A builder of machining centres needs an AC servo motor with a holding brake for heavy feed axes, including vertical ones. It buys 3,000 a year under a tendered contract, so bids are compared on price and each figure below is checked at acceptance. The motor works in coolant mist and swarf at up to 40 °C. It must creep smoothly, reverse without lost motion, hold its load when power fails, and know its angle within the turn at switch-on.

The machine fixes these interfaces:
- flange 180 mm square, pilot 114.3 h7 x 3.2 mm, four 13.5 mm holes on a 200 mm circle
- plain shaft end 42 h6 x 110 mm with an M12 end thread, reaching 113 mm from the flange
- box receptacles MS3102A 32-17P (power), 10SL-3P (brake) and 20-29P (signal)
- two M8 threads for lifting eyes

The delivered price should stay under €1,900. The maker is an electrical machine works with machining, winding, welding and painting. Its regular suppliers cover castings, forgings, sheet metal, extrusions, plastics, rubber, gears and electronics.

| Target | Value |
|---|---|
| Output | 5.5 kW at 1000 rpm; 52.6 N m continuous, 136 N m peak |
| Top speed | 2000 rpm |
| Amplifier | 200 V three-phase; 47 A continuous, 110 A peak |
| Torque ripple without current | 0.5 N m at most |
| Position feedback | 17 bits |
| Brake | holds 65 N m unpowered; 24 V DC ±10 % |
| Load at shaft end | 1764 N radial, 588 N axial |
| Bearing life at 1000 rpm | 20,000 h |
| Room | pocket 190 mm square, open on one side for plugs; 430 mm behind flange face; receptacles 170 mm from axis |
| Mass | 50 kg at most |
| Enclosure | IP67, plugs mated |

---

**What the axis asks of the motor**

Three load cases govern. Continuous torque sets the heat and peak torque sets the magnets and joints. The radial load at the shaft end sets the front bearing and the shaft. The brake is a separate case: it must hold 65 N m with worn-in friction, and still release at 21.6 V.

**Direct drive, and how long the iron must be**

A smaller motor with a 3:1 gear would need only 17.5 N m. It would have to turn at 6000 rpm to give 2000 at the output, and its gear would bring lost motion and another seal. I drive the shaft directly.

The pocket limits the diameter, so torque has to come from length. With a 100 mm bore and a 180 mm stack, 52.6 N m is 52.6 / (2π x 0.05² x 0.18) = 19 kPa of shear in the air gap, and the peak is 48 kPa. A 120 mm stack would save length but need half as much current again. Its copper loss would rise from about 375 W to 600 W, with less surface to shed it. So I don't shorten the stack.

**Twelve coils, eight poles and little cogging**

A distributed winding runs smoothly, but its coils overlap at the ends and are costly to insert. I put one coil on each of twelve teeth, wound in place by needle through 4 mm slot mouths. Four coils in parallel make a phase, and the phases lie in delta. At 47 A each coil carries 47 / √3 / 4 = 6.8 A. In 1.18 mm wire that is 6.2 A/mm².

Twelve teeth against eight poles cog every 15 degrees. The rotor core is therefore four packs, each turned 3.75 degrees from the last. Every rotor sheet has four keyways, so one stamping serves all packs. I estimate less than 0.2 N m left.

The magnets are 6.5 mm thick and lie in flat pockets. A glass band 0.5 mm thick holds them. At 2000 rpm each 60 g magnet pulls with about 120 N, which puts only 7 MPa in the band. The air gap is 1 mm.

**A frame that gets rid of heat and stays under 50 kg**

A fan would draw in mist and swarf, so the motor cools through its skin. The frame is extruded 6063 aluminium with side fins, about 4 kg. In cast iron the same shape would weigh 10.7 kg and take the motor from 45 to nearly 52 kg. One extrusion die also costs less than the tooling for a long, cored casting.

The stator is shrunk in with 0.1 mm of interference. Aluminium outgrows steel by about 0.0018 mm per kelvin on this diameter, so the grip is gone some 55 K above room temperature. A film of epoxy carries the hot motor's torque instead: 136 N m / 82.5 mm on 93,000 mm² is 0.02 MPa. The winding is then cast in epoxy, which leads heat from the coil ends to the frame. The price is that a burnt winding cannot be repaired.

**Bearings and shaft under 1764 N**

The load acts 134.5 mm ahead of the front bearing's centre, and the bearings stand 235 mm apart. The front one takes 1764 x 369.5 / 235 = 2.8 kN. With 588 N along the shaft and the wave washer's 235 N, that counts as 3.2 kN at most. A 6309 rated near 53 kN then lasts about 76,000 h at 1000 rpm. It is held both ways. The rear 6307 floats against a wave washer, so the shaft can grow.

The shaft is C45. Its worst section in bending is the circlip groove, 42.5 mm across: 1764 N x 122 mm gives 29 MPa. Two keys and a press fit pass the torque from the core. The keys alone would see under 15 MPa.

**The brake goes behind the rear bearing**

Ahead of the front bearing, its 52 mm would lengthen the overhang and raise that bearing's radial load from 2.8 to about 3.2 kN. It could not be reached from behind either. At the rear it is a closed unit that is gauged and tested on the bench, then fixed by four screws through notches in its plates.

Eight springs give about 2600 N on two faces at 50 mm. At a friction of 0.28 that is 2 x 2600 x 0.05 x 0.28 = 73 N m. The lining is ordered for at least 0.35, which gives 91 or more. I estimate the magnet's pull, hot and at 21.6 V, as 3800 N across the new 0.2 mm gap and 2700 N across 0.3 mm.

**An encoder that follows the shaft**

The glass disc has ten Gray code tracks and 1024 sine periods, and the sensor divides each period by 256. That is one bit more than asked. The encoder has its own two bearings and sits on a 1:10 taper at the shaft's end. Bolted rigidly to the cover, those bearings would fight the roughly 0.1 mm by which the loaded shaft's end moves sideways. A flat spring tether stops the body from turning and lets it follow.

**Castings, sheets and turned parts at 3,000 a year**

The two brackets and the brake cover are gravity die castings in A356 with 1.5 mm of stock on turned faces. In each, the spigot and the bearing or seal seat are cut in one chucking. The encoder cover, power box and brake block carry little load and are pressure die cast in A380. The power box has all its holes cored and needs no machining. Stator and rotor sheets come from progressive dies and are baked into packs by their own varnish. The other flat steel parts are laser-cut, since they need no tool.

**Keeping coolant out**

O-rings seal the three spigots, six flat gaskets the top and rear joints, and a lip seal the shaft. The power box's screw bores are open to the weather, so its columns are 12 mm wide and press gasket all round each screw. Bare metal feet through the gaskets earth the box and receptacle on the frame.

**Leads and plugs**

All three receptacles stand in a row on top, the pocket's open side. The 8 mm² phase leads pass through a window in the frame and bend no tighter than three diameters. They have 25 mm of slack, so the power receptacle can be soldered or changed above its box.

**Order of assembly and service**

The wound stator goes into the hot frame from the rear and is cast. The rotor, with the front bracket already on it, enters from the front. Rear bracket, brake, cover and encoder follow from behind. Encoder and brake can be changed in the reverse order without disturbing the main bearings. A new or refitted encoder needs its angle to the magnets measured and stored again.

**Check against the brief**

- **Continuous torque, 5.5 kW:** to be tested. I estimate 61 N m at 47 A; winding temperature at 40 °C is unproven, and must first be worked out for the pocket, which leaves the side fins 6 mm of air.
- **Peak torque:** missed by calculation, and to be tested. I estimate 135 N m at 110 A with hot magnets, 1 N m short. The model that follows still has the 180 mm stack; before release, stack and magnets must grow to 184 mm, and frame and shaft by the same 4 mm, which gives 135 x 184 / 180 = 138 N m. Those 2 N m to spare rest on my estimate, so the peak must be measured on the longer motor, hot. Room and mass allow the extra 4 mm and roughly 0.6 kg, but the induced voltage rises too.
- **2000 rpm on 200 V:** to be tested. The estimated 173 V induced, or 177 V with the longer stack, leaves little headroom. The winding's drop under load comes on top and must be worked out; if 200 V falls short, the amplifier must weaken the field.
- **Ripple without current:** to be tested.
- **17 bits, angle at switch-on:** met in resolution; accuracy to be tested.
- **Brake:** 73 N m meets 65 by calculation. Release at 21.6 V is to be tested. At a 0.3 mm gap the magnet barely beats the springs, so the friction disc must be renewed before then.
- **Shaft loads:** met, 29 MPa at the groove. Even a notch factor of 4 makes that 116 MPa, and C45 endures about 250 MPa in rotating bending. The 588 N puts 147 N on each keeper screw.
- **Bearing life:** met by calculation for fatigue, 76,000 h against 20,000; the grease's life in a hot motor is to be tested. The encoder's front bearing is the shortest-lived, at an estimated 42,000 h.
- **Room:** met. The body stays within 180 mm square apart from the plug side, ends 385 mm behind the flange face, and the tallest receptacle reaches 153 mm.
- **Mass:** met, 45 kg.
- **IP67:** to be tested; the shaft lip is the weak point. Its track on the shaft must be hardened against swarf, which isn't in the model yet.
- **Interfaces:** met as drawn: 180 mm flange, 114.29 x 3.2 mm pilot, four 13.5 mm holes on 200 mm, 41.99 x 110 mm shaft end reaching 113 mm, M12 end thread, the named receptacles and two M8 threads.
- **Price:** not costed, so €1,900 isn't shown; it must be costed before the bid. The extruded frame, needle-wound coils, single rotor stamping and fully cored power box serve it.

There is no temperature sensor in the winding. Overload protection relies on the amplifier's current reading, which doesn't show poor cooling. This stays open: a thermistor must be cast into the winding, and the buyer must be asked whether the amplifier can read it.

design.py (build123d, millimetres) builds the pieces and their assembly, and ends with product, the parts list, where each made piece names the folder of its shop programs. Its other words: bodies: what moves as one, the first standing still; joins: how the copies of a body hold; joints: a tree, each at 0 in the pose drawn; after: joints that move first; stops: copies that meet at the end of a range; springs: their two ends; cables: drawn only; order: each copy with the way it comes from, and how far; show: about six seconds of the product at work; stands: false if it is held, hung or bolted down; mounted: what a wall, door or bench holds; carries: the load of its use; yearly: how many are made in a year; spec: the ratings, loads, sizes and flows of such a product; drives: what moves each axis; tools: tool points with their payload. Part 1 of 3:

FILE: design.py
"""AC servo motor, 5.5 kW at 1000 rpm, with holding brake and 17-bit encoder.

Pieces on the motor's axis are drawn as seen from the rear: z runs rearward, y is up.
A station (a name that ends in _Z) is a distance behind the flange face.
"""
import functools
import math

from build123d import *


# ---- General
STOCK = 1.5  # on the machined faces of the gravity die castings
DRAFT, CAST_EDGE = 1.5, 1.5
LEAD_IN = 0.5
PLAY = 0.08  # comes off each spigot's diameter
PRESS, RING_PRESS = 0.05, 0.09  # steel on the shaft; aluminium, which loses 0.05 when warm
GASKET_T, GASKET_GAP = 1, 0.8
CORD, GROOVE_W, GROOVE_DEPTH, GROOVE_LAND = 2, 2.8, 1.5, 1.5  # O-rings and their grooves
PITCH = {2.5: 0.45, 3: 0.5, 4: 0.7, 5: 0.8, 6: 1, 8: 1.25, 10: 1.5, 12: 1.75}
CLEAR = {2.5: 2.7, 3: 3.4, 4: 4.5, 5: 5.5, 6: 6.6, 10: 11}
CAP_HEAD = {4: (7, 3), 5: (8.5, 4), 6: (10, 5), 10: (16, 8)}  # diameter, key
PAN_HEAD = {2.5: (5, 2.1), 3: (5.6, 2.4), 4: (8, 3.1), 5: (9.5, 3.7)}  # diameter, height
JIS_PAN_HEAD = (7, 2.6)  # M4

# ---- Mounting face: 180 flange with a 114.3 pilot and four M12 holes on a 200 circle
FLANGE, FLANGE_T, FLANGE_ACROSS, FLANGE_BLEND = 180, 18, 230, 15
AXIS_HEIGHT = FLANGE / 2
PILOT_D, PILOT_H = 114.29, 3.2  # 114.3 h7
MOUNT_PCD, MOUNT_D = 200, 13.5
RECESS_R, RECESS_DEPTH = (62, 78), 2
DISH_R, DISH_RIBS, CAST_RIB = (38, 51), 8, 5
SEAT_ACROSS = 202

# ---- Frame
FRAME_Z, FRAME_L = 20, 263
FRAME_HALF_W, CROSS_HALF, CORNER_R = 89, 55.5, 89
BAND_HALF, CHANNEL_W, CHANNEL_DEPTH, LAND = 29, 4.5, 6, 6
RIB_PITCH, RIB_GROOVE, RIB_DEPTH = 1.5, 1, 0.5
FIN_PITCH, FIN_GAP, FIN_ROOT_R, FIN_MOST, FIN_SLOTS = 8, 5, 86, 14, range(4, -7, -1)
BOLT, BOLT_AT, BOLT_DEPTH = 10, (-46.5, 79), 25  # four times round, in a pinwheel
BOLT_SINK_D, BOLT_SINK = 17, 13
LIFT, LIFT_DEPTH, LIFT_AT = 8, 16, ((47.5, 112.5), (-47.5, 162.5))  # an eyebolt JIS B 1168 or DIN 580 seats on its collar
LIFT_SPOT_D, LIFT_SPOT, LIFT_SINK_D = 14, 0.6, 11
FRONT_BORE, REAR_BORE, SPIGOT_L = 163, 166, 8
WINDOW, WINDOW_R, WINDOW_Z = (28, 27), 7, 256.5
BUSH_WALL, BUSH_L, BUSH_FLANGE = 1.2, 9, 1.5
EARTH_SCREW, EARTH_AT, EARTH_TURN = 5, (10, 217), 145  # its lug points that way
EARTH_PAD_W, EARTH_PAD_L, BOX_PAD_D, BARE_DEPTH = 12, 14, 9, 0.2  # milled and masked: bare metal under the earth lug and the box's feet
BOX_SCREW_L, BOX_SCREW_DEPTH, RECEPTACLE_SCREW_DEPTH, DECK_BOSS_D, DECK_BOSS_H = 45, 6, 6, 6.5, 9  # blind threads under box and brake receptacle
NAMEPLATE, NAMEPLATE_R, NAMEPLATE_T, NAMEPLATE_Z = (25, 35), 1.5, 0.2, 117.5
FILM, FILM_R, FILM_T = (31, 39), 0.5, 0.1

# ---- Stator: twelve teeth
# The stack is shrink-bonded: the frame goes on at 130 C over a film of class F epoxy, which cures while the gap is open, so no heat in service lets it go.
# The winding is then cast in the frame, and the resin's two rims bond it once more. At peak torque the film bears 0.02 MPa, the rims alone 0.2
# The film is not drawn
STATOR_D, STATOR_BORE, SHRINK_FIT = 165, 100, 0.1
STACK_Z, STACK_L, SHEET_T = 58, 180, 0.5
SHEETS = round(STACK_L / SHEET_T)
STACK_END_Z = STACK_Z + STACK_L
INDEX_W, INDEX_FLOOR = 4, 81.3  # by this notch the fixture turns the leads to the frame's window, within 2 degrees
TEETH, TOOTH_W, TOOTH_FROM, TOOTH_TO, SLOT_R = 12, 14, 52, 73, 0.8
SLOT_MOUTH, NEEDLE_LANE = 4, 3.5  # the winding needle is 2.6 wide, and lays one wire of 1.27 over its enamel
LINER_T, LINER_OVER, COIL_INSET = 0.5, 1.5, 0.2
WEDGE_W, WEDGE_PLAY, SEPARATOR_T = 8.4, 0.05, 1
SADDLE_H, CHEEK_T, CHEEK_H, CHEEK_W = 3, 1.5, (8.5, 13.5), (18, 30)
PEG_R, PEG_HOLE, PEG_D, PEG_L, PEG_FOOT_W = 77.5, 3, 2.8, 3, 8
RESIN_R, RESIN_COVER, RESIN_RIM, RESIN_NECK_R, RESIN_END_Z, RING_Z = 77, 1, 4, 72, 260.5, 257

# ---- Rotor: eight poles
# Its four packs are each turned by a quarter of the cogging period, which leaves under 0.2 N m of cogging
ROTOR_D, CORE_SEAT_D, ROTOR_HOLE_D, ROTOR_HOLE_R = 92, 52, 8, 35
POLES, PACKS, MAGNET_W, MAGNET_T, MAGNET_FLOOR, MAGNET_GAP = 8, 4, 32, 6.5, 42, 0.2
SKEW_STEP = 360 / math.lcm(TEETH, POLES) / PACKS
MAGNET_D = 2 * (MAGNET_FLOOR + MAGNET_T)
BAND_T, BAND_LAP = 0.5, 5
BALANCE_T = 6
CORE_KEY_L, CORE_KEY_PLAY = 80, 0.1  # two keys DIN 6885 A 8 x 7, each through two packs

# ---- Bearings and lip seals: bore, outside, width; circlips: groove, outside, thickness
FRONT_BEARING, FRONT_BEARING_Z = (45, 100, 25), 9
REAR_BEARING, REAR_BEARING_Z = (35, 80, 21), 246
ENCODER_BEARING = (15, 24, 5)
OIL_SEAL, DUST_SEAL = (45, 65, 8), (15, 24, 5)
FRONT_CLIP, HUB_CLIP = (42.5, 52, 1.75), (28.6, 36, 1.5)
# Wave washers: bore, outside, fitted height, thickness, waves. From 4 high the rear one gives 118 N/mm and 235 N, the encoder's from 2.5 high 9 N
WAVE_WASHER, ENCODER_WAVE = (71, 79, 2, 0.8, 4), (20.6, 23.6, 1.5, 0.2, 3)
CREEP_GROOVE = 9  # an O-ring so far into the rear seat keeps the floating ring from creeping
JOURNAL_FIT, BEARING_FIT = 0.01, 0.02  # k5 on the shaft, for bearings of C3 clearance; H7 in the housing
KEEPER_D, KEEPER_BORE, KEEPER_T, KEEPER_R, KEEPER_SCREW, KEEPER_DEPTH = 130, 88, 4, 57, 5, 14
KEEPER_Z = FRONT_BEARING_Z + FRONT_BEARING[2]
KEEPER_NIP = 0.15  # the outer ring stands proud of the hub, so the keeper clamps it
FRONT_HUB_Z = KEEPER_Z - KEEPER_NIP
OIL_SEAL_Z, SEAL_SHOULDER_D = -PILOT_H, 60  # seal and circlip are fitted from outside
HUB_R, HUB_LOBE_D, POCKET_R, POCKET_Z = 58, 16, 74, 11

# ---- Rear bracket
REAR_Z = FRAME_Z + FRAME_L
PLATE_T, BARREL_R, BARREL_L, BARREL_END_R, REAR_L = 5, (86.5, 82), 40, 76, 48
BOSS_FROM, BOSS_L, BOSS_EDGE, LUG_X, LUG_L = 28, 41, 2, (28, 44.5), 47
REAR_FIN_T, REAR_FIN_R, REAR_FIN_L, REAR_FINS = 4, 91, 36, range(2, -7, -1)
BARREL_BLEND, FIN_EDGE = (1.8, 6), 1.2  # at the barrel's root and shoulder; on the fins' crests
PAD_HALF, PAD_L = 21, 44
BRAKE_BORE, BRAKE_PILOT_L, WEB_T, REAR_HUB_R, REAR_CONE_R, WEB_HOLE = 135, 4, 9, 48, 75, 50
LEAD_HOLE_D, LEAD_HOLE_Z = 14, 300
SPRING_WASHER = {5: (8.8, 1.6), 10: (16, 2.5)}  # DIN 7980: outside, thickness
WASHER_T = SPRING_WASHER[BOLT][1]

# ---- Brake: a unit that is built, gauged and tested before it goes in
# Eight springs give 2600 N on two faces at 50 mm: 73 N m at a friction of 0.28, 91 at the lining's least of 0.35
# Hot and at 21.6 V the magnet pulls 3800 N across the new gap, and 2700 N across one worn to 0.3
BRAKE_Z, BRAKE_D, BRAKE_L, BRAKE_HOLE = 273, 134, 32.5, 46
COIL_R, COIL_DEPTH, COIL_LEAD_D, COIL_LEAD_Z, COIL_LEAD_GROOVE = (38, 52.5), 23, 6, LEAD_HOLE_Z, 2.5
SPRING_R, BRAKE_R = 59.5, 60.5  # spacers and screws stand on the second, outside the disc
SPRING_ANGLES, MOUNT_ANGLES, SPACER_ANGLES = range(12, 360, 45), range(79, 360, 90), range(34, 360, 90)
SPRING_D, SPRING_WIRE, SPRING_FITTED, SPRING_FREE, SPRING_COILS, SPRING_POCKET_D = 11, 2.2, 24, 30.7, 7, 11.5
SPACER_DEPTH, MOUNT_NOTCH_W = 14, 11.5
AIR_GAP, ARMATURE_T, DISC_T, END_PLATE_T = 0.2, 9.5, 5, 4.7  # the spacers are ground to leave this gap within 0.03
PLATE_BORE, DISC_D, LINING_BORE, SPACER_D, NOTCH_W = 54, 110, 90, 9, 9.3
ARMATURE_Z = BRAKE_Z + BRAKE_L + AIR_GAP
DISC_Z = ARMATURE_Z + ARMATURE_T
END_PLATE_Z = DISC_Z + DISC_T
SPACER_L = AIR_GAP + ARMATURE_T + DISC_T
SINK_D = 11.2  # ISO 10642 M5
HUB_Z, HUB_L, HUB_BORE, HUB_BOSS_D, HUB_BOSS_L = 297, 26, 30, 42, 14
MODULE, SPLINES, SPLINE_PLAY, SPLINE_LEAD_IN = 2, 24, 0.1, 2
KEY, KEYWAY_DEPTH, HUB_KEYWAY = (8, 7, 22), 4, 3.3  # DIN 6885 A

# ---- Brake cover
COVER_Z = REAR_Z + REAR_L
COVER_D, COVER_T = 151, 6
COVER_SPIGOT_L, COVER_RING_R, COVER_HUB_R, COVER_BOSS_D, COVER_SCREW_R, COVER_SCREW_DEPTH = 5.5, 60, 17, 11, 71.5, 12
COVER_PILOT_D, COVER_PILOT_H, COVER_DISH_R, COVER_DISH_Z, DUST_SEAL_Z = 72, 2.5, 27, 5, -2

# ---- Encoder cover
CAP_Z, CAP_L, CAP_R, CAP_WALL = COVER_Z + COVER_T + GASKET_GAP, 47, 40, 3.8
CAP_FLANGE, CAP_FLANGE_T, CAP_SCREW_AT, CAP_SCREW_DEPTH = 90, 4, 37, 7
CAP_FIN_R, CAP_FIN_T, CAP_FINS = 44.5, 3.2, range(130, 411, 10)
TOWER_HALF, TOWER_H, TOWER_DECK = 21.5, 66, 5

# ---- Encoder: absolute over one turn, so the poles' position is known at power-up
# At the end test the rotor is locked by direct current, and its angle to the disc is stored in the controller
TETHER_Z, TETHER_T = COVER_Z + COVER_T + COVER_PILOT_H, 0.5
TETHER_RING, TETHER_ARM, TETHER_SWEEP, TETHER_EAR_R, TETHER_SCREW_R = (11, 20.5), (23, 26), 115, 32, 16.5
TETHER_ANGLES, TETHER_DEPTH = range(90, 360, 120), 6.5
TETHER_BLENDS = (1, 1, 3)  # at the arms' roots: on the ring, on their inner and on their outer edge
ENCODER_Z = TETHER_Z + TETHER_T
ENCODER_D, ENCODER_BOSS_D, ENCODER_BOSS_L, ENCODER_ROOM_D = 56, 42, 2, 45
ENCODER_LIP_D, ENCODER_LIP = 21.5, 1
ENCODER_FLOOR = ENCODER_LIP + 2 * ENCODER_BEARING[2] + ENCODER_WAVE[2]  # the rings are bonded while the wave washer preloads them
# A point source of 0.15 stands in the focus of an f 7 lens. The light is parallel within 0.6 degrees, and blurs the lines' pitch of 0.11 by 0.015
TRACK_R, LED_SLOT_W, LED_SLOT_DEPTH, LED_HOLE, LED_CAN = 17.6, 6, 3.5, 4.8, (4.7, 3)
LENS_D, LENS_T, LENS_RIM, BEAM_D, BEAM_L = 8, 3, 1, 7, 2.5
CODE_DISC, CODE_DISC_AT, CENTRING = (18, 42, 1), ENCODER_FLOOR + 3, 0.2  # in this play its tracks are centred under a microscope within 0.005, then it is bonded
READ_GAP, SENSOR_H = 0.4, 0.9
ENCODER_L = CODE_DISC_AT + CODE_DISC[2] + READ_GAP + SENSOR_H
ENCODER_HUB_L, ENCODER_HUB_STEP_D, ENCODER_HUB_FLANGE_D = CODE_DISC_AT + 1.5, 17.5, 24
JACK_SCREW = 5  # the centre bolt passes through this thread, by which the hub is pushed off its taper
BOARD_T, BOARD_HOLE, BOARD_SCREW_R, BOARD_SCREW_DEPTH = 1.6, 12, 25, 6
DOWEL_D, DOWEL_L, DOWEL_DEPTH, DOWEL_PLAY = 2, 8, 5.5, 0.05
BOARD_Z = ENCODER_Z + ENCODER_L
SOCKET_Y, SOCKET, PLUG, PLUG_SEAT, PLUG_PITCH = 18.5, (14, 6.8, 9), (11.8, 4.3, 8.5), 2, 2  # Molex CLIK-Mate 2.0, five ways
LED_PADS, LED_PAD_Y = (-1.5, 1.5), -25

# ---- Shaft
SHAFT_D, SHAFT_OUT, SHAFT_END_L = 41.99, 113, 110  # 42 h6
END_BOLT, END_BOLT_DEPTH, END_BOLT_TURN = 12, 28, 15
COLLAR_D, SHOULDER_D, NECK_D, HUB_SEAT_END_Z = 56, 44, 33, 327
TAPER_Z, TAPER_L, TAPER_D, TAPER, CENTRE_BOLT_DEPTH = 338, 12, 10, 1 / 10, 13
SHAFT_END_Z = TAPER_Z + TAPER_L

# ---- Power box and brake block
BOX_W, BOX_H, BOX_FOOT, BOX_SKIRT, BOX_WALL, BOX_DECK = 58, 36, (-42, 30), 6, 3, 4
BLOCK, BLOCK_H, BLOCK_SCREW_AT, BLOCK_SCREW_DEPTH = (40, 41), 15, 16, 11
BOX_EDGE, BOX_BLEND, BLOCK_EDGE = 3.5, 8, 2.5
COLUMN_D, PIN_MEETS = {4: 12, 3: 7.5}, 0.6  # screw columns, whose ends press the gasket all round each screw, and where their core pins meet
# The box's columns end in bare feet that pass through both gaskets: they earth box and receptacle on the frame, and limit the squeeze
FOOT_D, FOOT_HOLE = 8, 8.5

# ---- MIL-DTL-5015 box receptacles MS3102A: 32-17P, 10SL-3P, 20-29P
POWER = dict(station=248, flange=57, t=3.2, holes=44.5, screw=4, thread=50.8, tpi=18, height=22.2, bore=46, barrel=47.6, below=9, face=2, pin=5.7, pin_h=16, cup=9, key=135,
             pins=[(x, y) for y in (-7.2, 7.2) for x in (-7.2, 7.2)])
BRAKE = dict(station=305, flange=25.4, t=2.2, holes=18.3, screw=3, thread=15.9, tpi=24, height=14.2, bore=11.6, barrel=15.9, below=6, face=3, pin=1.6, pin_h=9.5, cup=5, key=270,
             pins=[(0, 2.7), (-2.4, -1.4), (2.4, -1.4)])
SIGNAL = dict(station=363, flange=38, t=2.2, holes=29.4, screw=3, thread=31.75, tpi=18, height=19, bore=27, barrel=28.6, below=7, face=4, pin=1.6, pin_h=8.5, cup=5, key=90,
              pins=[(r * math.sin(2 * math.pi * k / n), r * math.cos(2 * math.pi * k / n)) for r, n in ((9.5, 11), (4.7, 5), (0, 1)) for k in range(n)])
BARREL_PLAY = 0.8
DECK = FLANGE / 2 + GASKET_GAP  # heights above the axis
POWER_UP = DECK + BOX_H + GASKET_GAP
BRAKE_UP = DECK + BLOCK_H + GASKET_GAP
SIGNAL_UP = TOWER_H + GASKET_GAP

BASE = (Align.CENTER, Align.CENTER, Align.MIN)
TOP = (Align.CENTER, Align.CENTER, Align.MAX)


# ================================================================ Patterns and sketches
def polar(r, angle):
    return r * math.cos(math.radians(angle)), r * math.sin(math.radians(angle))


def circle_of(r, angles):
    return [polar(r, a) for a in angles]


def square_of(half):
    return [(half, half), (-half, half), (-half, -half), (half, -half)]


def lean(depth, angle=DRAFT):
    return depth * math.tan(math.radians(angle))


def drilled(size, depth):
    """Depth of the tap drill under a blind thread."""
    return depth + 2 * PITCH[size]


BOLTS = [(BOLT_AT[0], BOLT_AT[1]), (-BOLT_AT[1], BOLT_AT[0]), (-BOLT_AT[0], -BOLT_AT[1]), (BOLT_AT[1], -BOLT_AT[0])]
DIAGONALS = range(45, 360, 90)
MOUNT_HOLES = circle_of(MOUNT_PCD / 2, DIAGONALS)
KEEPER_HOLES = circle_of(KEEPER_R, DIAGONALS)
COVER_HOLES = circle_of(COVER_SCREW_R, DIAGONALS)
CAP_HOLES = square_of(CAP_SCREW_AT)
EAR_HOLES = circle_of(TETHER_EAR_R, (0, 180))
TETHER_HOLES = circle_of(TETHER_SCREW_R, TETHER_ANGLES)
BOARD_HOLES = circle_of(BOARD_SCREW_R, DIAGONALS)
DOWEL_HOLES = circle_of(BOARD_SCREW_R, (0, 180))
SPRING_HOLES = circle_of(SPRING_R, SPRING_ANGLES)
BRAKE_HOLES = circle_of(BRAKE_R, MOUNT_ANGLES)
SPACER_HOLES = circle_of(BRAKE_R, SPACER_ANGLES)


def half_section(*points):
    """Half section through the axis, from (radius, z) points."""
    with BuildSketch(Plane.XZ) as sketch:
        Polygon(*points, align=None)
    return sketch.sketch


def annulus(bore, outside, z=0):
    with BuildSketch(Plane.XY.offset(z)) as sketch:
        Circle(outside / 2)
        Circle(bore / 2, mode=Mode.SUBTRACT)
    return sketch.sketch


def panel(x0, x1, y0, y1, z, radius=0):
    with BuildSketch(Plane.XY.offset(z)) as sketch:
        with Locations(((x0 + x1) / 2, (y0 + y1) / 2)):
            Rectangle(x1 - x0, y1 - y0)
        if radius:
            fillet(sketch.vertices(), radius)
    return sketch.sketch


def top_plane(height, z=0):
    """A plane that looks up, at a height above the axis; its y runs toward the flange."""
    return Plane((0, height, z), x_dir=(1, 0, 0), z_dir=(0, 1, 0))


def front_plane(z):
    """A plane that looks toward the flange; its x is the piece's, its y the opposite."""
    return Plane((0, 0, z), x_dir=(1, 0, 0), z_dir=(0, 0, -1))


def mirrored(points):
    return [(x, -y) for x, y in points]


@functools.cache
def tapped_hole(size, depth):
    """A blind thread at its major diameter, over its tap drill; the mouth is at z = 0."""
    core, floor = (size - PITCH[size]) / 2, drilled(size, depth)
    with BuildPart() as hole:
        revolve(half_section((0, 0), (size / 2, 0), (size / 2, -depth), (core, -depth), (core, -floor), (0, -floor - lean(core, 20))), Axis.Z)
    return hole.part


def o_ring_groove(d, z):
    return half_section((d / 2 - GROOVE_DEPTH, z), (d / 2 + 1, z), (d / 2 + 1, z + GROOVE_W), (d / 2 - GROOVE_DEPTH, z + GROOVE_W))


def cross_outline(z, across=None):
    """The frame's outline without its ribs and fins."""
    with BuildSketch(Plane.XY.offset(z)) as sketch:
        Rectangle(2 * CROSS_HALF, FLANGE if across is None else 2 * FRAME_HALF_W)
        Rectangle(2 * FRAME_HALF_W, 2 * CROSS_HALF)
        Circle(CORNER_R - 0.2)
        fillet(sketch.vertices(), BOSS_EDGE)
        if across:
            Circle(across / 2, mode=Mode.INTERSECT)
    return sketch.sketch


# ================================================================ Frame
def ribbed(start, end):
    """Fine V ribs along a straight stretch of a clockwise outline."""
    length = math.dist(start, end)
    count = int(length / RIB_PITCH)
    ux, uy = (end[0] - start[0]) / length, (end[1] - start[1]) / length
    middles = [length / 2 + (k - (count - 1) / 2) * RIB_PITCH for k in range(count)]
    groove = ((-RIB_GROOVE / 2, 0), (0, RIB_DEPTH), (RIB_GROOVE / 2, 0))
    return [(start[0] + (m + s) * ux + d * uy, start[1] + (m + s) * uy - d * ux) for m in middles for s, d in groove]


def frame_outline():
    """The extruded section, clockwise from the top band."""
    top, side = FLANGE / 2, FRAME_HALF_W
    strip = BAND_HALF + CHANNEL_W
    knee = math.sqrt(CORNER_R**2 - CROSS_HALF**2)
    sweep = math.degrees(math.atan2(knee, CROSS_HALF))
    arc = ribbed((CORNER_R * math.radians(90 - sweep) + 0.5, CORNER_R), (CORNER_R * math.radians(sweep) - 0.5, CORNER_R))
    corner = [(BAND_HALF - 0.4, top), (BAND_HALF, top - 0.4), (BAND_HALF + 0.5, top - CHANNEL_DEPTH), (strip - 0.5, top - CHANNEL_DEPTH), (strip, top),
              *ribbed((strip + 0.5, top), (CROSS_HALF - LAND, top)), (CROSS_HALF - 0.5, top), (CROSS_HALF, top - 0.5),
              *ribbed((CROSS_HALF, top - 1), (CROSS_HALF, knee + 1)), (CROSS_HALF, knee),
              *[polar(r, 90 - math.degrees(s / CORNER_R)) for s, r in arc], (knee, CROSS_HALF),
              *ribbed((knee + 0.5, CROSS_HALF), (side - 0.5, CROSS_HALF)), (side, CROSS_HALF)]
    flank = ribbed((side, CROSS_HALF - 1), (side, FIN_SLOTS[0] * FIN_PITCH + FIN_GAP))
    for y in (k * FIN_PITCH for k in FIN_SLOTS):
        for way in (1, -1):
            edge = y + way * (FIN_GAP / 2 - 0.4)
            root = max(math.sqrt(FIN_ROOT_R**2 - edge**2), side - FIN_MOST)
            flank += [(side, y + way * (FIN_GAP / 2 + 0.4)), (side - 0.4, y + way * FIN_GAP / 2), (root, edge)][::way]
    half = corner + flank + mirrored(corner)[::-1]
    return half + [(-x, -y) for x, y in half]


FRAME_BORE = [(REAR_BORE / 2 + 0.6, FRAME_L), (REAR_BORE / 2, FRAME_L - 1.2), (REAR_BORE / 2, FRAME_L - SPIGOT_L - 1), (STATOR_D / 2, FRAME_L - SPIGOT_L - 3),
              (STATOR_D / 2, STACK_Z - FRAME_Z), (FRONT_BORE / 2, STACK_Z - FRAME_Z), (FRONT_BORE / 2, 1.2), (FRONT_BORE / 2 + 0.6, 0)]
BOX_HOLES = [(x, POWER["station"] + y) for x, y in square_of(POWER["holes"] / 2)]
EARTH_PAD_END = tuple(a + b for a, b in zip(EARTH_AT, polar(EARTH_PAD_L, EARTH_TURN)))


def make_frame():
    with BuildPart() as frame:
        with BuildSketch():
            Polygon(*frame_outline(), align=None)
        extrude(amount=FRAME_L)
        revolve(half_section((0, FRAME_L), *FRAME_BORE, (0, 0)), Axis.Z, mode=Mode.SUBTRACT)
        for plane, holes in ((front_plane(0), mirrored(BOLTS)), (Plane.XY.offset(FRAME_L), BOLTS)):
            with Locations(plane), Locations(*holes):
                add(tapped_hole(BOLT, BOLT_DEPTH), mode=Mode.SUBTRACT)
        with Locations(top_plane(FLANGE / 2, -FRAME_Z)):
            with Locations(*mirrored(LIFT_AT)):
                add(tapped_hole(LIFT, LIFT_DEPTH), mode=Mode.SUBTRACT)
                Cylinder(LIFT_SPOT_D / 2, LIFT_SPOT, align=TOP, mode=Mode.SUBTRACT)
                Cone(0, LIFT_SINK_D / 2, LIFT_SINK_D / 2, align=TOP, mode=Mode.SUBTRACT)
            with Locations(*mirrored(BOX_HOLES)):
                add(tapped_hole(POWER["screw"], BOX_SCREW_DEPTH), mode=Mode.SUBTRACT)
                Cylinder(BOX_PAD_D / 2, BARE_DEPTH, align=TOP, mode=Mode.SUBTRACT)
            with Locations(*mirrored([EARTH_AT])):
                Cylinder(EARTH_SCREW / 2, 15, align=TOP, mode=Mode.SUBTRACT)
        with BuildSketch(top_plane(FLANGE / 2, -FRAME_Z)):
            SlotArc(Edge.make_line(*mirrored([EARTH_AT, EARTH_PAD_END])), EARTH_PAD_W)
        extrude(amount=-BARE_DEPTH, mode=Mode.SUBTRACT)
        with BuildSketch(top_plane(FLANGE / 2, WINDOW_Z - FRAME_Z)):
            RectangleRounded(*WINDOW, WINDOW_R)
        extrude(amount=-15, mode=Mode.SUBTRACT)
    return frame.part


def lead_bush_room():
    width, length = (size - 2 * BUSH_WALL for size in WINDOW)
    with BuildPart() as room:
        with BuildSketch(Plane.XY.offset(-BUSH_FLANGE)):
            RectangleRounded(width, length, WINDOW_R - BUSH_WALL)
        extrude(amount=BUSH_FLANGE + BUSH_L, taper=0.6)
    return room.part


def make_lead_bush():
    """Lines the frame's window; z = 0 is the frame's top, and z runs down"""
    with BuildPart() as bush:
        with BuildSketch():
            RectangleRounded(WINDOW[0] + 2 * BUSH_FLANGE, WINDOW[1] + 2 * BUSH_FLANGE, WINDOW_R + BUSH_FLANGE)
        extrude(amount=-BUSH_FLANGE)
        with BuildSketch():
            RectangleRounded(WINDOW[0] - 0.3, WINDOW[1] - 0.3, WINDOW_R - 0.15)
        extrude(amount=BUSH_L, taper=0.6)
        add(lead_bush_room(), mode=Mode.SUBTRACT)
    return bush.part


# ================================================================ Front bracket
FRONT_SPIGOT_D = FRONT_BORE - PLAY
FRONT_GROOVE_Z = FRAME_Z + SPIGOT_L - GROOVE_LAND - 1 - GROOVE_W
FRONT_SPIGOT = [(FRONT_SPIGOT_D / 2 - LEAD_IN, FRAME_Z + SPIGOT_L), (FRONT_SPIGOT_D / 2, FRAME_Z + SPIGOT_L - 1), (FRONT_SPIGOT_D / 2, FRAME_Z)]
FRONT_SEAT_R = (FRONT_BEARING[1] + BEARING_FIT) / 2
FRONT_SEATS = [(FRONT_SEAT_R + LEAD_IN, FRONT_HUB_Z), (FRONT_SEAT_R, FRONT_HUB_Z - 1), (FRONT_SEAT_R, FRONT_BEARING_Z), (KEEPER_BORE / 2, FRONT_BEARING_Z),
               (KEEPER_BORE / 2, FRONT_BEARING_Z - 2), (SEAL_SHOULDER_D / 2, FRONT_BEARING_Z - 2), (SEAL_SHOULDER_D / 2, OIL_SEAL_Z + OIL_SEAL[2])]
SEAL_SEAT = [(OIL_SEAL[1] / 2 + LEAD_IN, OIL_SEAL_Z), (OIL_SEAL[1] / 2, OIL_SEAL_Z + 1), (OIL_SEAL[1] / 2, OIL_SEAL_Z + OIL_SEAL[2])]
PILOT = [(PILOT_D / 2 - LEAD_IN, -PILOT_H), (PILOT_D / 2, LEAD_IN - PILOT_H), (PILOT_D / 2, 0)]


def front_bracket_core():
    """The room that the die halves form in the hub; it is narrowest where they meet."""
    radii = (FRONT_SEAT_R - STOCK, KEEPER_BORE / 2 - STOCK, SEAL_SHOULDER_D / 2 - STOCK)
    steps = (FRONT_HUB_Z + STOCK, FRONT_BEARING_Z + STOCK, FRONT_BEARING_Z - 2 + STOCK, -STOCK)
    walls = [p for r, a, b in zip(radii, steps, steps[1:]) for p in ((r, a), (r - lean(a - b, 2), b))]
    return half_section((0, steps[0]), *walls, (radii[-1], -PILOT_H - STOCK), (0, -PILOT_H - STOCK))


@functools.cache
def front_bracket_casting():
    nose, rim, hub = -PILOT_H - STOCK, FRAME_Z + SPIGOT_L + STOCK, FRONT_HUB_Z + STOCK
    spigot, pilot = FRONT_BORE / 2 + STOCK, PILOT_D / 2 + STOCK
    with BuildPart() as casting:
        with BuildSketch(Plane.XY.offset(-STOCK)) as flange:
            Rectangle(FLANGE, FLANGE)
            Circle(FLANGE_ACROSS / 2, mode=Mode.INTERSECT)
            fillet(flange.vertices(), FLANGE_BLEND)
        extrude(amount=FLANGE_T + STOCK, taper=1)
        fillet(casting.faces().sort_by(Axis.Z)[-1].edges(), CAST_EDGE)
        extrude(cross_outline(FLANGE_T - CAST_EDGE, SEAT_ACROSS), FRAME_Z - FLANGE_T + CAST_EDGE + STOCK, taper=2)
        revolve(half_section((0, nose), (pilot - 0.2, nose), (pilot, -STOCK), (spigot + 0.3, FRAME_Z + STOCK), (spigot, rim), (0, rim)), Axis.Z)
        # Pocket between hub and spigot, with ribs and four lobes for the keeper
        revolve(half_section((HUB_R + 1, POCKET_Z + 2), (HUB_R + 3, POCKET_Z), (POCKET_R - 3, POCKET_Z), (POCKET_R - 1, POCKET_Z + 2), (POCKET_R, rim), (HUB_R + 0.2, rim)), Axis.Z, mode=Mode.SUBTRACT)
        revolve(half_section((0, rim), (HUB_R + 0.2, rim), (HUB_R, hub), (0, hub)), Axis.Z)
        with BuildSketch(Plane.XY.offset(POCKET_Z - 1)):
            with Locations(*KEEPER_HOLES):
                Circle(HUB_LOBE_D / 2 + 0.5)
        extrude(amount=hub - POCKET_Z + 1, taper=2)
        with BuildSketch(Plane.XY.offset(POCKET_Z - 1)):
            with PolarLocations((HUB_R + POCKET_R) / 2, 8):
                Rectangle(POCKET_R - HUB_R + 6, CAST_RIB + 1)
        extrude(amount=FRAME_Z + 4 - POCKET_Z, taper=2)
        revolve(front_bracket_core(), Axis.Z, mode=Mode.SUBTRACT)
        # Ring recess round the pilot, and the ribbed dish inside it
        for inner, outer, mouth in ((*RECESS_R, -STOCK), (*DISH_R, nose)):
            revolve(half_section((inner, mouth), (inner + 1.5, RECESS_DEPTH), (outer - 1.5, RECESS_DEPTH), (outer, mouth)), Axis.Z, mode=Mode.SUBTRACT)
        with BuildSketch(front_plane(RECESS_DEPTH + 1)):
            with PolarLocations(sum(DISH_R) / 2, DISH_RIBS, start_angle=180 / DISH_RIBS):
                Rectangle(DISH_R[1] - DISH_R[0] + 3, CAST_RIB)
        extrude(amount=RECESS_DEPTH + 3, taper=5)
    return casting.part


def make_front_bracket():
    far, lobes = FLANGE_ACROSS / 2 + 5, POCKET_R - 5
    with BuildPart() as bracket:
        add(front_bracket_casting())
        revolve(half_section((far, KEEPER_Z + 5), (far, FRAME_Z), *FRONT_SPIGOT[::-1], (lobes, FRAME_Z + SPIGOT_L), (lobes, FRONT_HUB_Z), *FRONT_SEATS, *SEAL_SEAT[::-1], *PILOT,
                        (far, 0), (far, -10), (0, -10), (0, KEEPER_Z + 5)), Axis.Z, mode=Mode.SUBTRACT)
        revolve(o_ring_groove(FRONT_BORE, FRONT_GROOVE_Z), Axis.Z, mode=Mode.SUBTRACT)
        with Locations(front_plane(0)):
            with Locations(*MOUNT_HOLES):
                Hole(MOUNT_D / 2, FRAME_Z)
            with Locations(*mirrored(BOLTS)):
                CounterBoreHole(CLEAR[BOLT] / 2, BOLT_SINK_D / 2, BOLT_SINK, FRAME_Z)
        with Locations(Plane.XY.offset(FRONT_HUB_Z)), Locations(*KEEPER_HOLES):
            add(tapped_hole(KEEPER_SCREW, KEEPER_DEPTH), mode=Mode.SUBTRACT)
    return bracket.part


def make_bearing_keeper():
    with BuildPart() as keeper:
        extrude(annulus(KEEPER_BORE, KEEPER_D), KEEPER_T)
        with Locations(*KEEPER_HOLES):
            Hole(CLEAR[KEEPER_SCREW] / 2)
    return keeper.part


# ================================================================ Rear bracket
REAR_SPIGOT_D = REAR_BORE - PLAY
REAR_GROOVE_Z = GROOVE_LAND + 1 - SPIGOT_L
REAR_SPIGOT = [(REAR_SPIGOT_D / 2 - LEAD_IN, -SPIGOT_L), (REAR_SPIGOT_D / 2, 1 - SPIGOT_L), (REAR_SPIGOT_D / 2, 0)]
REAR_SEAT_R = (REAR_BEARING[1] + BEARING_FIT) / 2
HUB_FACE, BRAKE_FLOOR = REAR_BEARING_Z - REAR_Z, BRAKE_Z - REAR_Z
SEAT_FLOOR = HUB_FACE + REAR_BEARING[2] + WAVE_WASHER[2]
REAR_SEATS = [(REAR_SEAT_R + LEAD_IN, HUB_FACE), (REAR_SEAT_R, HUB_FACE + 1), (REAR_SEAT_R, SEAT_FLOOR), (WEB_HOLE / 2, SEAT_FLOOR), (WEB_HOLE / 2, BRAKE_FLOOR)]
BRAKE_ROOM = [(BRAKE_BORE / 2 + 0.6, REAR_L), (BRAKE_BORE / 2, REAR_L - 1), (BRAKE_BORE / 2, BRAKE_FLOOR + BRAKE_PILOT_L + 1), (BRAKE_D / 2, BRAKE_FLOOR + BRAKE_PILOT_L), (BRAKE_D / 2, BRAKE_FLOOR)]
BLOCK_HOLES = [(x, BRAKE["station"] + y) for x, y in square_of(BLOCK_SCREW_AT)]


def rear_bracket_core():
    """The brake's room, which the rear die half forms."""
    mouth, floor = BRAKE_D / 2 - 0.5, BRAKE_FLOOR + STOCK
    wall = mouth - lean(REAR_L - BRAKE_FLOOR)
    return half_section((0, REAR_L + STOCK), (mouth, REAR_L + STOCK), (wall, floor + 2), (wall - 2, floor), (0, floor))


def rear_fin(y):
    """A level fin at the height y; its rear end slopes down to the barrel's rim."""
    root, tip, rim = (math.sqrt(r**2 - y**2) for r in (BARREL_END_R - 3, REAR_FIN_R, BARREL_END_R + 2))
    tip, foot, end = min(tip, FRAME_HALF_W - 0.3), PLATE_T - 1, REAR_L - 1.5
    with BuildPart() as fin:
        extrude(panel(root - 5, tip + 5, y - REAR_FIN_T / 2 - 0.3, y + REAR_FIN_T / 2 + 0.3, foot), REAR_L, taper=1)
        with BuildSketch(Plane.XZ) as side:
            Polygon((root, foot), (tip, foot), (tip - lean(REAR_FIN_L, 1), REAR_FIN_L), (rim, end), (root, end), align=None)
            fillet(side.vertices().sort_by_distance((tip, REAR_FIN_L, 0))[0], 4)
        extrude(amount=FLANGE, both=True, mode=Mode.INTERSECT)
        fillet([edge for edge in fin.edges() if edge.center().X > rim + 0.1 and edge.center().Z > foot + 0.1 and abs((edge % 0.5).Y) < 0.5], FIN_EDGE)
    return fin.part


@functools.cache
def rear_bracket_casting():
    parting, end, web = -STOCK, REAR_L + STOCK, BRAKE_FLOOR - WEB_T
    spigot, seat, nose = REAR_BORE / 2 + STOCK, REAR_SEAT_R - STOCK, HUB_FACE - STOCK
    inside = BRAKE_BORE / 2 - 12
    fins = [rear_fin((k + 0.5) * FIN_PITCH) for k in REAR_FINS]
    root, shoulder = (BARREL_R[0] + 0.2, PLATE_T - 0.1), (BARREL_R[1], BARREL_L)
    with BuildPart() as casting:
        extrude(cross_outline(parting), PLATE_T + STOCK, taper=1)
        fillet(casting.faces().sort_by(Axis.Z)[-1].edges(), CAST_EDGE)
        with BuildSketch(Plane.XZ) as barrel:
            Polygon((0, nose), (REAR_HUB_R, nose), (REAR_HUB_R + 0.7, web - 3), (REAR_HUB_R + 3.7, web), (REAR_CONE_R - 4, web), (REAR_CONE_R, -SPIGOT_L - STOCK),
                    (spigot, -SPIGOT_L - STOCK), (spigot + 0.3, parting), (CORNER_R - 0.35, parting), (CORNER_R - 0.5, root[1]), root, shoulder,
                    (BARREL_END_R, REAR_L), (BARREL_END_R - 1, end), (0, end), align=None)
            for corner, radius in zip((root, shoulder), BARREL_BLEND):
                fillet(barrel.vertices().sort_by_distance((*corner, 0))[0], radius)
        revolve(axis=Axis.Z)
        for turn in range(0, 360, 90):
            reach = FLANGE / 2 if turn % 180 == 0 else FRAME_HALF_W
            extrude(panel(-CROSS_HALF, -BOSS_FROM, inside, reach, parting, BOSS_EDGE).rotate(Axis.Z, turn), BOSS_L + STOCK + 1, taper=1)
        for turn in (0, 180):
            extrude(panel(LUG_X[0] - 0.5, LUG_X[1] + 0.5, inside, FLANGE / 2, parting, BOSS_EDGE).rotate(Axis.Z, turn), LUG_L + STOCK, taper=1)
            add([fin.rotate(Axis.Z, turn) for fin in fins])
        extrude(panel(-PAD_HALF - 1, PAD_HALF + 1, inside, FLANGE / 2 + STOCK + 0.4, parting), PAD_L + STOCK, taper=1)
        revolve(rear_bracket_core(), Axis.Z, mode=Mode.SUBTRACT)
        revolve(half_section((0, nose), (seat, nose), (seat - 0.8, SEAT_FLOOR - STOCK), (WEB_HOLE / 2 - STOCK, SEAT_FLOOR - STOCK),
                        (WEB_HOLE / 2 - STOCK - 0.3, BRAKE_FLOOR + STOCK), (0, BRAKE_FLOOR + STOCK)), Axis.Z, mode=Mode.SUBTRACT)
    return casting.part


def make_rear_bracket():
    far, clear = FLANGE_ACROSS / 2, REAR_CONE_R + 0.5
    with BuildPart() as bracket:
        add(rear_bracket_casting())
        revolve(half_section((far, HUB_FACE - 5), (far, 0), *REAR_SPIGOT[::-1], (clear, -SPIGOT_L), (clear, HUB_FACE), *REAR_SEATS, *BRAKE_ROOM[::-1],
                        (far, REAR_L), (far, REAR_L + 5), (0, REAR_L + 5), (0, HUB_FACE - 5)), Axis.Z, mode=Mode.SUBTRACT)
        revolve(o_ring_groove(REAR_BORE, REAR_GROOVE_Z), Axis.Z, mode=Mode.SUBTRACT)
        extrude(annulus(REAR_SEAT_R, REAR_BEARING[1] + 2 * GROOVE_DEPTH, HUB_FACE + CREEP_GROOVE), GROOVE_W, mode=Mode.SUBTRACT)
        with Locations(Plane.XY.offset(BOSS_L)), Locations(*BOLTS):
            Hole(CLEAR[BOLT] / 2, BOSS_L)
            Cylinder(BOLT_SINK_D / 2, STOCK, align=BASE, mode=Mode.SUBTRACT)
        with Locations(Plane.XY.offset(REAR_L)), Locations(*COVER_HOLES):
            add(tapped_hole(4, COVER_SCREW_DEPTH), mode=Mode.SUBTRACT)
        with Locations(Plane.XY.offset(BRAKE_FLOOR)), Locations(*BRAKE_HOLES):
            Hole(6 / 2, WEB_T)
        # Pad for the brake block, with its lead hole
        with Locations(top_plane(FLANGE / 2, -REAR_Z)):
            with Locations((0, -REAR_Z - PAD_L / 2)):
                Box(2 * PAD_HALF + 4, PAD_L + 4, 2 * STOCK, align=BASE, mode=Mode.SUBTRACT)
            with Locations(*mirrored(BLOCK_HOLES)):
                add(tapped_hole(3, BLOCK_SCREW_DEPTH), mode=Mode.SUBTRACT)
            with Locations((0, -LEAD_HOLE_Z)):
                Hole(LEAD_HOLE_D / 2, 30)
    return bracket.part


# ================================================================ Brake cover
COVER_SPIGOT_D = BRAKE_BORE - PLAY
COVER_GROOVE_Z = GROOVE_LAND - COVER_SPIGOT_L
COVER_SPIGOT = [(COVER_SPIGOT_D / 2 - LEAD_IN, -COVER_SPIGOT_L), (COVER_SPIGOT_D / 2, LEAD_IN - COVER_SPIGOT_L), (COVER_SPIGOT_D / 2, 0)]
COVER_SEATS = [(DUST_SEAL[1] / 2 + LEAD_IN, DUST_SEAL_Z), (DUST_SEAL[1] / 2, DUST_SEAL_Z + LEAD_IN), (DUST_SEAL[1] / 2, DUST_SEAL_Z + DUST_SEAL[2]),
               (DUST_SEAL[0] / 2 + 2, DUST_SEAL_Z + DUST_SEAL[2]), (DUST_SEAL[0] / 2 + 2, COVER_DISH_Z)]
COVER_PILOT = [(COVER_PILOT_D / 2 - LEAD_IN, COVER_T + COVER_PILOT_H), (COVER_PILOT_D / 2, COVER_T + COVER_PILOT_H - LEAD_IN), (COVER_PILOT_D / 2, COVER_T)]


@functools.cache
def brake_cover_casting():
    nose, back, pad = -COVER_SPIGOT_L - STOCK, COVER_T + STOCK, COVER_T + COVER_PILOT_H + STOCK
    spigot, pilot, rim, hole = BRAKE_BORE / 2 + STOCK, COVER_PILOT_D / 2 + STOCK, COVER_D / 2, DUST_SEAL[0] / 2
    with BuildPart() as casting:
        revolve(half_section((hole + 0.4, DUST_SEAL_Z - STOCK), (COVER_HUB_R, DUST_SEAL_Z - STOCK), (COVER_HUB_R + 0.3, -0.5), (COVER_HUB_R + 1.8, 1), (COVER_RING_R - 2, 1),
                             (COVER_RING_R - 0.5, -0.5), (COVER_RING_R, nose), (spigot, nose), (spigot + 0.3, -STOCK), (rim + 0.1, -STOCK), (rim - 0.2, back), (pilot + 0.2, back),
                             (pilot, pad), (COVER_DISH_R + 1, pad), (COVER_DISH_R, COVER_DISH_Z), (hole, COVER_DISH_Z)), Axis.Z)
        with BuildSketch(front_plane(2)):  # bosses under the encoder cover's blind threads
            with PolarLocations(math.hypot(CAP_SCREW_AT, CAP_SCREW_AT) + COVER_BOSS_D / 4, 4, start_angle=45):
                SlotCenterToCenter(COVER_BOSS_D / 2, COVER_BOSS_D)
        extrude(amount=COVER_SPIGOT_L + 1, taper=3)
        with BuildSketch(front_plane(2)):  # and under the tether's
            with Locations(*EAR_HOLES):
                Circle(COVER_BOSS_D / 2 - 1.5)
        extrude(amount=3, taper=10)
    return casting.part


def make_brake_cover():
    far, clear, back = COVER_D / 2 + 5, COVER_HUB_R + 5, COVER_T + COVER_PILOT_H
    with BuildPart() as cover:
        add(brake_cover_casting())
        revolve(half_section((far, -10), (far, 0), *COVER_SPIGOT[::-1], (clear, -COVER_SPIGOT_L), (clear, DUST_SEAL_Z), *COVER_SEATS, (COVER_SEATS[-1][0], back), *COVER_PILOT,
                        (far, COVER_T), (far, back + 5), (0, back + 5), (0, -10)), Axis.Z, mode=Mode.SUBTRACT)
        revolve(o_ring_groove(BRAKE_BORE, COVER_GROOVE_Z), Axis.Z, mode=Mode.SUBTRACT)
        with Locations(Plane.XY.offset(COVER_T)):
            with Locations(*COVER_HOLES):
                Hole(CLEAR[4] / 2, COVER_T)
            with Locations(*CAP_HOLES):
                add(tapped_hole(4, CAP_SCREW_DEPTH), mode=Mode.SUBTRACT)
        with Locations(Plane.XY.offset(back)), Locations(*EAR_HOLES):
            add(tapped_hole(3, TETHER_DEPTH), mode=Mode.SUBTRACT)
    return cover.part


# ================================================================ Encoder cover
SIGNAL_HOLES = [(x, SIGNAL["station"] + y) for x, y in square_of(SIGNAL["holes"] / 2)]
TOWER_STOCK = 1


def encoder_cover_room():
    with BuildPart() as room:
        with BuildSketch():
            Circle(CAP_R - CAP_WALL)
        extrude(amount=CAP_L - CAP_WALL, taper=DRAFT)
        extrude(panel(CAP_WALL - TOWER_HALF, TOWER_HALF - CAP_WALL, 0, TOWER_H - TOWER_DECK + 0.5, 0, 1.5), CAP_L - CAP_WALL, taper=1)
    return room.part


@functools.cache
def encoder_cover_casting():
    with BuildPart() as fin:
        extrude(panel(CAP_R - 3, CAP_FIN_R, -CAP_FIN_T / 2, CAP_FIN_T / 2, CAP_FLANGE_T - 1), CAP_L - CAP_FLANGE_T + 1, taper=1)
        fillet(fin.edges().group_by(Axis.Z)[-1].sort_by(Axis.X)[-1], 2)
    with BuildPart() as casting:
        with BuildSketch():
            RectangleRounded(CAP_FLANGE, CAP_FLANGE, CAP_FLANGE / 2 - CAP_SCREW_AT)
        extrude(amount=CAP_FLANGE_T, taper=3)
        with BuildSketch():
            Circle(CAP_R)
        extrude(amount=CAP_L, taper=DRAFT)
        extrude(panel(-TOWER_HALF, TOWER_HALF, 0, TOWER_H + TOWER_STOCK, 0, 2), CAP_L, taper=1)
        add([fin.part.rotate(Axis.Z, angle) for angle in CAP_FINS])
        add(encoder_cover_room(), mode=Mode.SUBTRACT)
        with BuildSketch():
            with Locations(*CAP_HOLES):
                Circle(CLEAR[4] / 2 + 0.3)
        extrude(amount=CAP_FLANGE_T, taper=4, mode=Mode.SUBTRACT)
    return casting.part

def make_encoder_cover():
    with BuildPart() as cover:
        add(encoder_cover_casting())
        with Locations(top_plane(TOWER_H, -CAP_Z)):
            with Locations((0, -CAP_Z - CAP_L / 2)):
                Box(2 * TOWER_HALF + 4, CAP_L + 4, 2 * TOWER_STOCK, align=BASE, mode=Mode.SUBTRACT)
            with Locations((0, -SIGNAL["station"])):
                Hole((SIGNAL["barrel"] + BARREL_PLAY) / 2, TOWER_DECK + 2)
            with Locations(*mirrored(SIGNAL_HOLES)):  # through threads, which the thread lock seals
                Hole(SIGNAL["screw"] / 2, TOWER_DECK + 2)
    return cover.part


# ================================================================ Power box and brake block: z is up, y runs rearward


def power_box_skin():
    """Its front slopes from a skirt up to the receptacle's flange."""
    (front, back), inset = BOX_FOOT, lean(BOX_H, 0.9)
    knee = (front + 0.2, BOX_SKIRT)
    with BuildPart() as skin:
        with BuildSketch(Plane.YZ) as side:
            Polygon((front, 0), (back, 0), (back - inset, BOX_H), (-POWER["flange"] / 2, BOX_H), knee, align=None)
            fillet(side.vertices().sort_by_distance((*knee, 0))[0], BOX_BLEND)
        extrude(amount=BOX_W, both=True)
        with BuildSketch(Plane.XZ):
            Polygon((-BOX_W / 2, 0), (BOX_W / 2, 0), (BOX_W / 2 - inset, BOX_H), (inset - BOX_W / 2, BOX_H), align=None)
        extrude(amount=BOX_W, both=True, mode=Mode.INTERSECT)
        fillet(skin.edges().filter_by(Plane.XY, reverse=True), BOX_EDGE)
    return skin.part


def cored_column(size, height):
    """The tapered hole through a screw column; two core pins meet under the deck."""
    r = CLEAR[size] / 2
    return half_section((0, 0), (r + lean(height * PIN_MEETS), 0), (r, height * PIN_MEETS), (r + lean(height * (1 - PIN_MEETS)), height), (0, height))


def power_box_room():
    under, at, half = BOX_H - BOX_DECK, POWER["holes"] / 2, COLUMN_D[4] / 2
    front, back = BOX_FOOT[0] + 1.1 * BOX_WALL, BOX_FOOT[1]
    slope = (-POWER["flange"] / 2 - BOX_FOOT[0]) / (BOX_H - BOX_SKIRT)
    rows = [(z, y, BOX_WALL + lean(z, 2)) for z, y in ((0, front), (BOX_SKIRT, front + 0.2), (under, front + slope * (under - BOX_SKIRT)))]
    with BuildPart() as room:
        loft([panel(inset - BOX_W / 2, BOX_W / 2 - inset, y, back - inset, z, 1.5) for z, y, inset in rows], ruled=True)
        for x0, x1 in ((at - half, BOX_W), (-BOX_W, half - at)):
            for y0, y1 in ((at - half, BOX_W), (-at - half - 0.2, half - at)):
                extrude(panel(x0, x1, y0, y1, 0, half), under, taper=-DRAFT, mode=Mode.SUBTRACT)
    return room.part


def make_power_box():
    hole = (POWER["barrel"] + BARREL_PLAY) / 2
    under = GASKET_GAP + BARE_DEPTH
    with BuildPart() as core:
        revolve(cored_column(4, under + BOX_H + GASKET_GAP), Axis.Z)
    with BuildPart() as box:
        add(power_box_skin())
        add(power_box_room(), mode=Mode.SUBTRACT)
        with Locations((0, 0, BOX_H - BOX_DECK)):
            Cone(hole + 0.3, hole, BOX_DECK, align=BASE, mode=Mode.SUBTRACT)
        with Locations(*square_of(POWER["holes"] / 2)):
            Cone(FOOT_D / 2 - 0.1, FOOT_D / 2, under, align=TOP)
            with Locations((0, 0, BOX_H)):
                Cone(FOOT_D / 2, FOOT_D / 2 - 0.1, GASKET_GAP, align=BASE)
            with Locations((0, 0, -under)):
                add(core.part, mode=Mode.SUBTRACT)
    return box.part


def brake_block_room():
    under, (width, length) = BLOCK_H - BOX_DECK, BLOCK
    with BuildPart() as room:
        extrude(panel(BOX_WALL - width / 2, width / 2 - BOX_WALL, BOX_WALL - length / 2, length / 2 - BOX_WALL, 0), under, taper=3)
        with Locations(*square_of(BLOCK_SCREW_AT)):
            Cone(COLUMN_D[3] / 2, COLUMN_D[3] / 2 + lean(under, 3), under, align=BASE, mode=Mode.SUBTRACT)
        with Locations(Plane.XY.offset(under)), Locations(*square_of(BRAKE["holes"] / 2)):
            Cone(DECK_BOSS_D / 2 - 0.3, DECK_BOSS_D / 2, DECK_BOSS_H - BOX_DECK, align=TOP, mode=Mode.SUBTRACT)
    return room.part


@functools.cache
def brake_block_casting():
    hole = (BRAKE["barrel"] + BARREL_PLAY) / 2
    with BuildPart() as core:
        revolve(cored_column(3, BLOCK_H), Axis.Z)
    with BuildPart() as casting:
        with BuildSketch():
            RectangleRounded(BLOCK[0] + 0.6, BLOCK[1] + 0.6, BLOCK_EDGE)
        extrude(amount=BLOCK_H, taper=DRAFT)
        add(brake_block_room(), mode=Mode.SUBTRACT)
        with Locations((0, 0, BLOCK_H - BOX_DECK)):
            Cone(hole + 0.3, hole, BOX_DECK, align=BASE, mode=Mode.SUBTRACT)
        with Locations(*square_of(BLOCK_SCREW_AT)):
            add(core.part, mode=Mode.SUBTRACT)
    return casting.part


def make_brake_block():
    with BuildPart() as block:
        add(brake_block_casting())
        with Locations(Plane.XY.offset(BLOCK_H)), Locations(*square_of(BRAKE["holes"] / 2)):
            add(tapped_hole(BRAKE["screw"], RECEPTACLE_SCREW_DEPTH), mode=Mode.SUBTRACT)
    return block.part


# ================================================================ Gaskets and nameplate
def receptacle_gasket(size, screw_hole):
    with BuildPart() as gasket:
        with BuildSketch():
            RectangleRounded(size["flange"], size["flange"], (size["flange"] - size["holes"]) / 2)
            Circle((size["barrel"] + BARREL_PLAY) / 2, mode=Mode.SUBTRACT)
            with Locations(*square_of(size["holes"] / 2)):
                Circle(screw_hole / 2, mode=Mode.SUBTRACT)
        extrude(amount=GASKET_T)
    return gasket.part


def make_power_gasket():
    return receptacle_gasket(POWER, FOOT_HOLE)


def make_brake_gasket():
    return receptacle_gasket(BRAKE, CLEAR[BRAKE["screw"]])


def make_signal_gasket():
    return receptacle_gasket(SIGNAL, CLEAR[SIGNAL["screw"]])


BOX_GASKET_WINDOW = (-16, 16, BOX_FOOT[0] + 4, BOX_FOOT[1] - 6)
CAP_GASKET_BORE = COVER_PILOT_D + 0.6


def make_box_gasket():
    with BuildPart() as gasket:
        extrude(panel(-BOX_W / 2, BOX_W / 2, *BOX_FOOT, 0, BOX_EDGE), GASKET_T)
        extrude(panel(*BOX_GASKET_WINDOW, 0, BOX_EDGE), GASKET_T, mode=Mode.SUBTRACT)
        with Locations(*square_of(POWER["holes"] / 2)):
            Hole(FOOT_HOLE / 2)
    return gasket.part


def make_block_gasket():
    with BuildPart() as gasket:
        with BuildSketch():
            RectangleRounded(BLOCK[0] + 1, BLOCK[1] + 1, BLOCK_EDGE)
            Circle(BRAKE["flange"] / 2, mode=Mode.SUBTRACT)
            with Locations(*square_of(BLOCK_SCREW_AT)):
                Circle(CLEAR[3] / 2, mode=Mode.SUBTRACT)
        extrude(amount=GASKET_T)
    return gasket.part


def cap_gasket_outline():
    half, r, top = CAP_FLANGE / 2, CAP_FLANGE / 2 - CAP_SCREW_AT, TOWER_H + 0.5
    return [(half, -half, r), (half, half, r), (TOWER_HALF, half, 1), (TOWER_HALF, top, 2), (-TOWER_HALF, top, 2), (-TOWER_HALF, half, 1), (-half, half, r), (-half, -half, r)]


def rounded_polygon(corners):
    """A face from (x, y, radius) corners."""
    with BuildSketch() as sketch:
        Polygon(*[c[:2] for c in corners], align=None)
        for x, y, radius in corners:
            if radius:
                fillet(sketch.vertices().sort_by_distance((x, y, 0))[0], radius)
    return sketch.sketch


def make_cover_gasket():
    with BuildPart() as gasket:
        extrude(rounded_polygon(cap_gasket_outline()), GASKET_T)
        Hole(CAP_GASKET_BORE / 2)
        with Locations(*CAP_HOLES):
            Hole(CLEAR[4] / 2)
    return gasket.part


def make_nameplate():
    with BuildPart() as plate:
        with BuildSketch():
            RectangleRounded(*NAMEPLATE, NAMEPLATE_R)
        extrude(amount=NAMEPLATE_T)
    return plate.part


def make_nameplate_film():
    """A clear cover; its rim is rubbed down on the frame, but is drawn flat"""
    with BuildPart() as film:
        with BuildSketch():
            RectangleRounded(*FILM, FILM_R)
        extrude(amount=FILM_T)
    return film.part


# ================================================================ Stator
HALF_PITCH = 180 / TEETH
TOOTH_ANGLES = range(0, 360, 360 // TEETH)
INDEX_NOTCH = (-INDEX_W / 2, INDEX_W / 2, INDEX_FLOOR, STATOR_D / 2 + 1)
PEG_HOLES = circle_of(PEG_R, TOOTH_ANGLES)
LINER_L = STACK_L + 2 * LINER_OVER


def on_tooth(u, v):
    """A point u out along a tooth and v beside it, in the frame of the slot on its clockwise side."""
    (ux, uy), (vx, vy) = polar(u, HALF_PITCH), polar(v, HALF_PITCH - 90)
    return ux + vx, uy + vy


def beside_slot(u, width):
    """How far beside its middle a tooth, at u, meets a lane of that width down the slot."""
    return lean(u, HALF_PITCH) - width / 2 / math.cos(math.radians(HALF_PITCH))


def slot_floor(inset):
    return (TOOTH_TO - inset) / math.cos(math.radians(HALF_PITCH))


TIP_BACK = on_tooth(TOOTH_FROM, TOOTH_W / 2)[0]  # the wedge lies on this face of the tooth tips


def slot_outline():
    """One slot along x, as (x, y, radius) corners, from its mouth in the bore."""
    side = [(STATOR_BORE / 2 - 1.5, SLOT_MOUTH / 2, 0.3), (TIP_BACK, SLOT_MOUTH / 2, 0.3), (*on_tooth(TOOTH_FROM, TOOTH_W / 2), SLOT_R), (*on_tooth(TOOTH_TO, TOOTH_W / 2), SLOT_R)]
    return [(x, -y, r) for x, y, r in side] + [(slot_floor(0), 0, SLOT_R)] + side[::-1]


def make_stator_lamination():
    slot = rounded_polygon(slot_outline())
    with BuildPart() as sheet:
        with BuildSketch():
            Circle((STATOR_D + SHRINK_FIT) / 2)
            Circle(STATOR_BORE / 2, mode=Mode.SUBTRACT)
            with PolarLocations(0, TEETH, start_angle=HALF_PITCH):
                add(slot, mode=Mode.SUBTRACT)
            with Locations(*PEG_HOLES):
                Circle(PEG_HOLE / 2, mode=Mode.SUBTRACT)
            add(panel(*INDEX_NOTCH, 0, 0.5), mode=Mode.SUBTRACT)
        extrude(amount=SHEET_T)
    return sheet.part


def liner_line(inset=0):
    """The liner's face that lies on the slot's wall, or one further in; its lips reach past the tooth tips to the needle's lane."""
    side = [on_tooth(TOOTH_FROM + inset, beside_slot(TOOTH_FROM, NEEDLE_LANE)), on_tooth(TOOTH_FROM + inset, TOOTH_W / 2 + inset), on_tooth(TOOTH_TO - inset, TOOTH_W / 2 + inset)]
    return mirrored(side) + [(slot_floor(inset), 0)] + side[::-1]


@functools.cache
def make_slot_liner():
    outer, inner = liner_line(), liner_line(LINER_T)
    with BuildPart() as liner:
        with BuildSketch():
            with BuildLine():
                FilletPolyline(*outer, radius=SLOT_R)
                FilletPolyline(*inner, radius=SLOT_R - LINER_T)
                Line(outer[0], inner[0])
                Line(outer[-1], inner[-1])
            make_face()
        extrude(amount=LINER_L)
    return liner.part


def wedge_outline():
    """Its head shuts the slot's mouth under the liner's lips; its web stands in the lane and parts the two phases."""
    under_lip = [on_tooth(TOOTH_FROM - WEDGE_PLAY, beside_slot(TOOTH_FROM - WEDGE_PLAY, width)) for width in (WEDGE_W, SEPARATOR_T)]
    side = [(TIP_BACK, WEDGE_W / 2), *under_lip, (slot_floor(LINER_T) - 0.3, SEPARATOR_T / 2)]
    return mirrored(side) + side[::-1]


@functools.cache
def make_slot_wedge():
    with BuildPart() as wedge:
        with BuildSketch():
            Polygon(*wedge_outline(), align=None)
        extrude(amount=LINER_L)
    return wedge.part
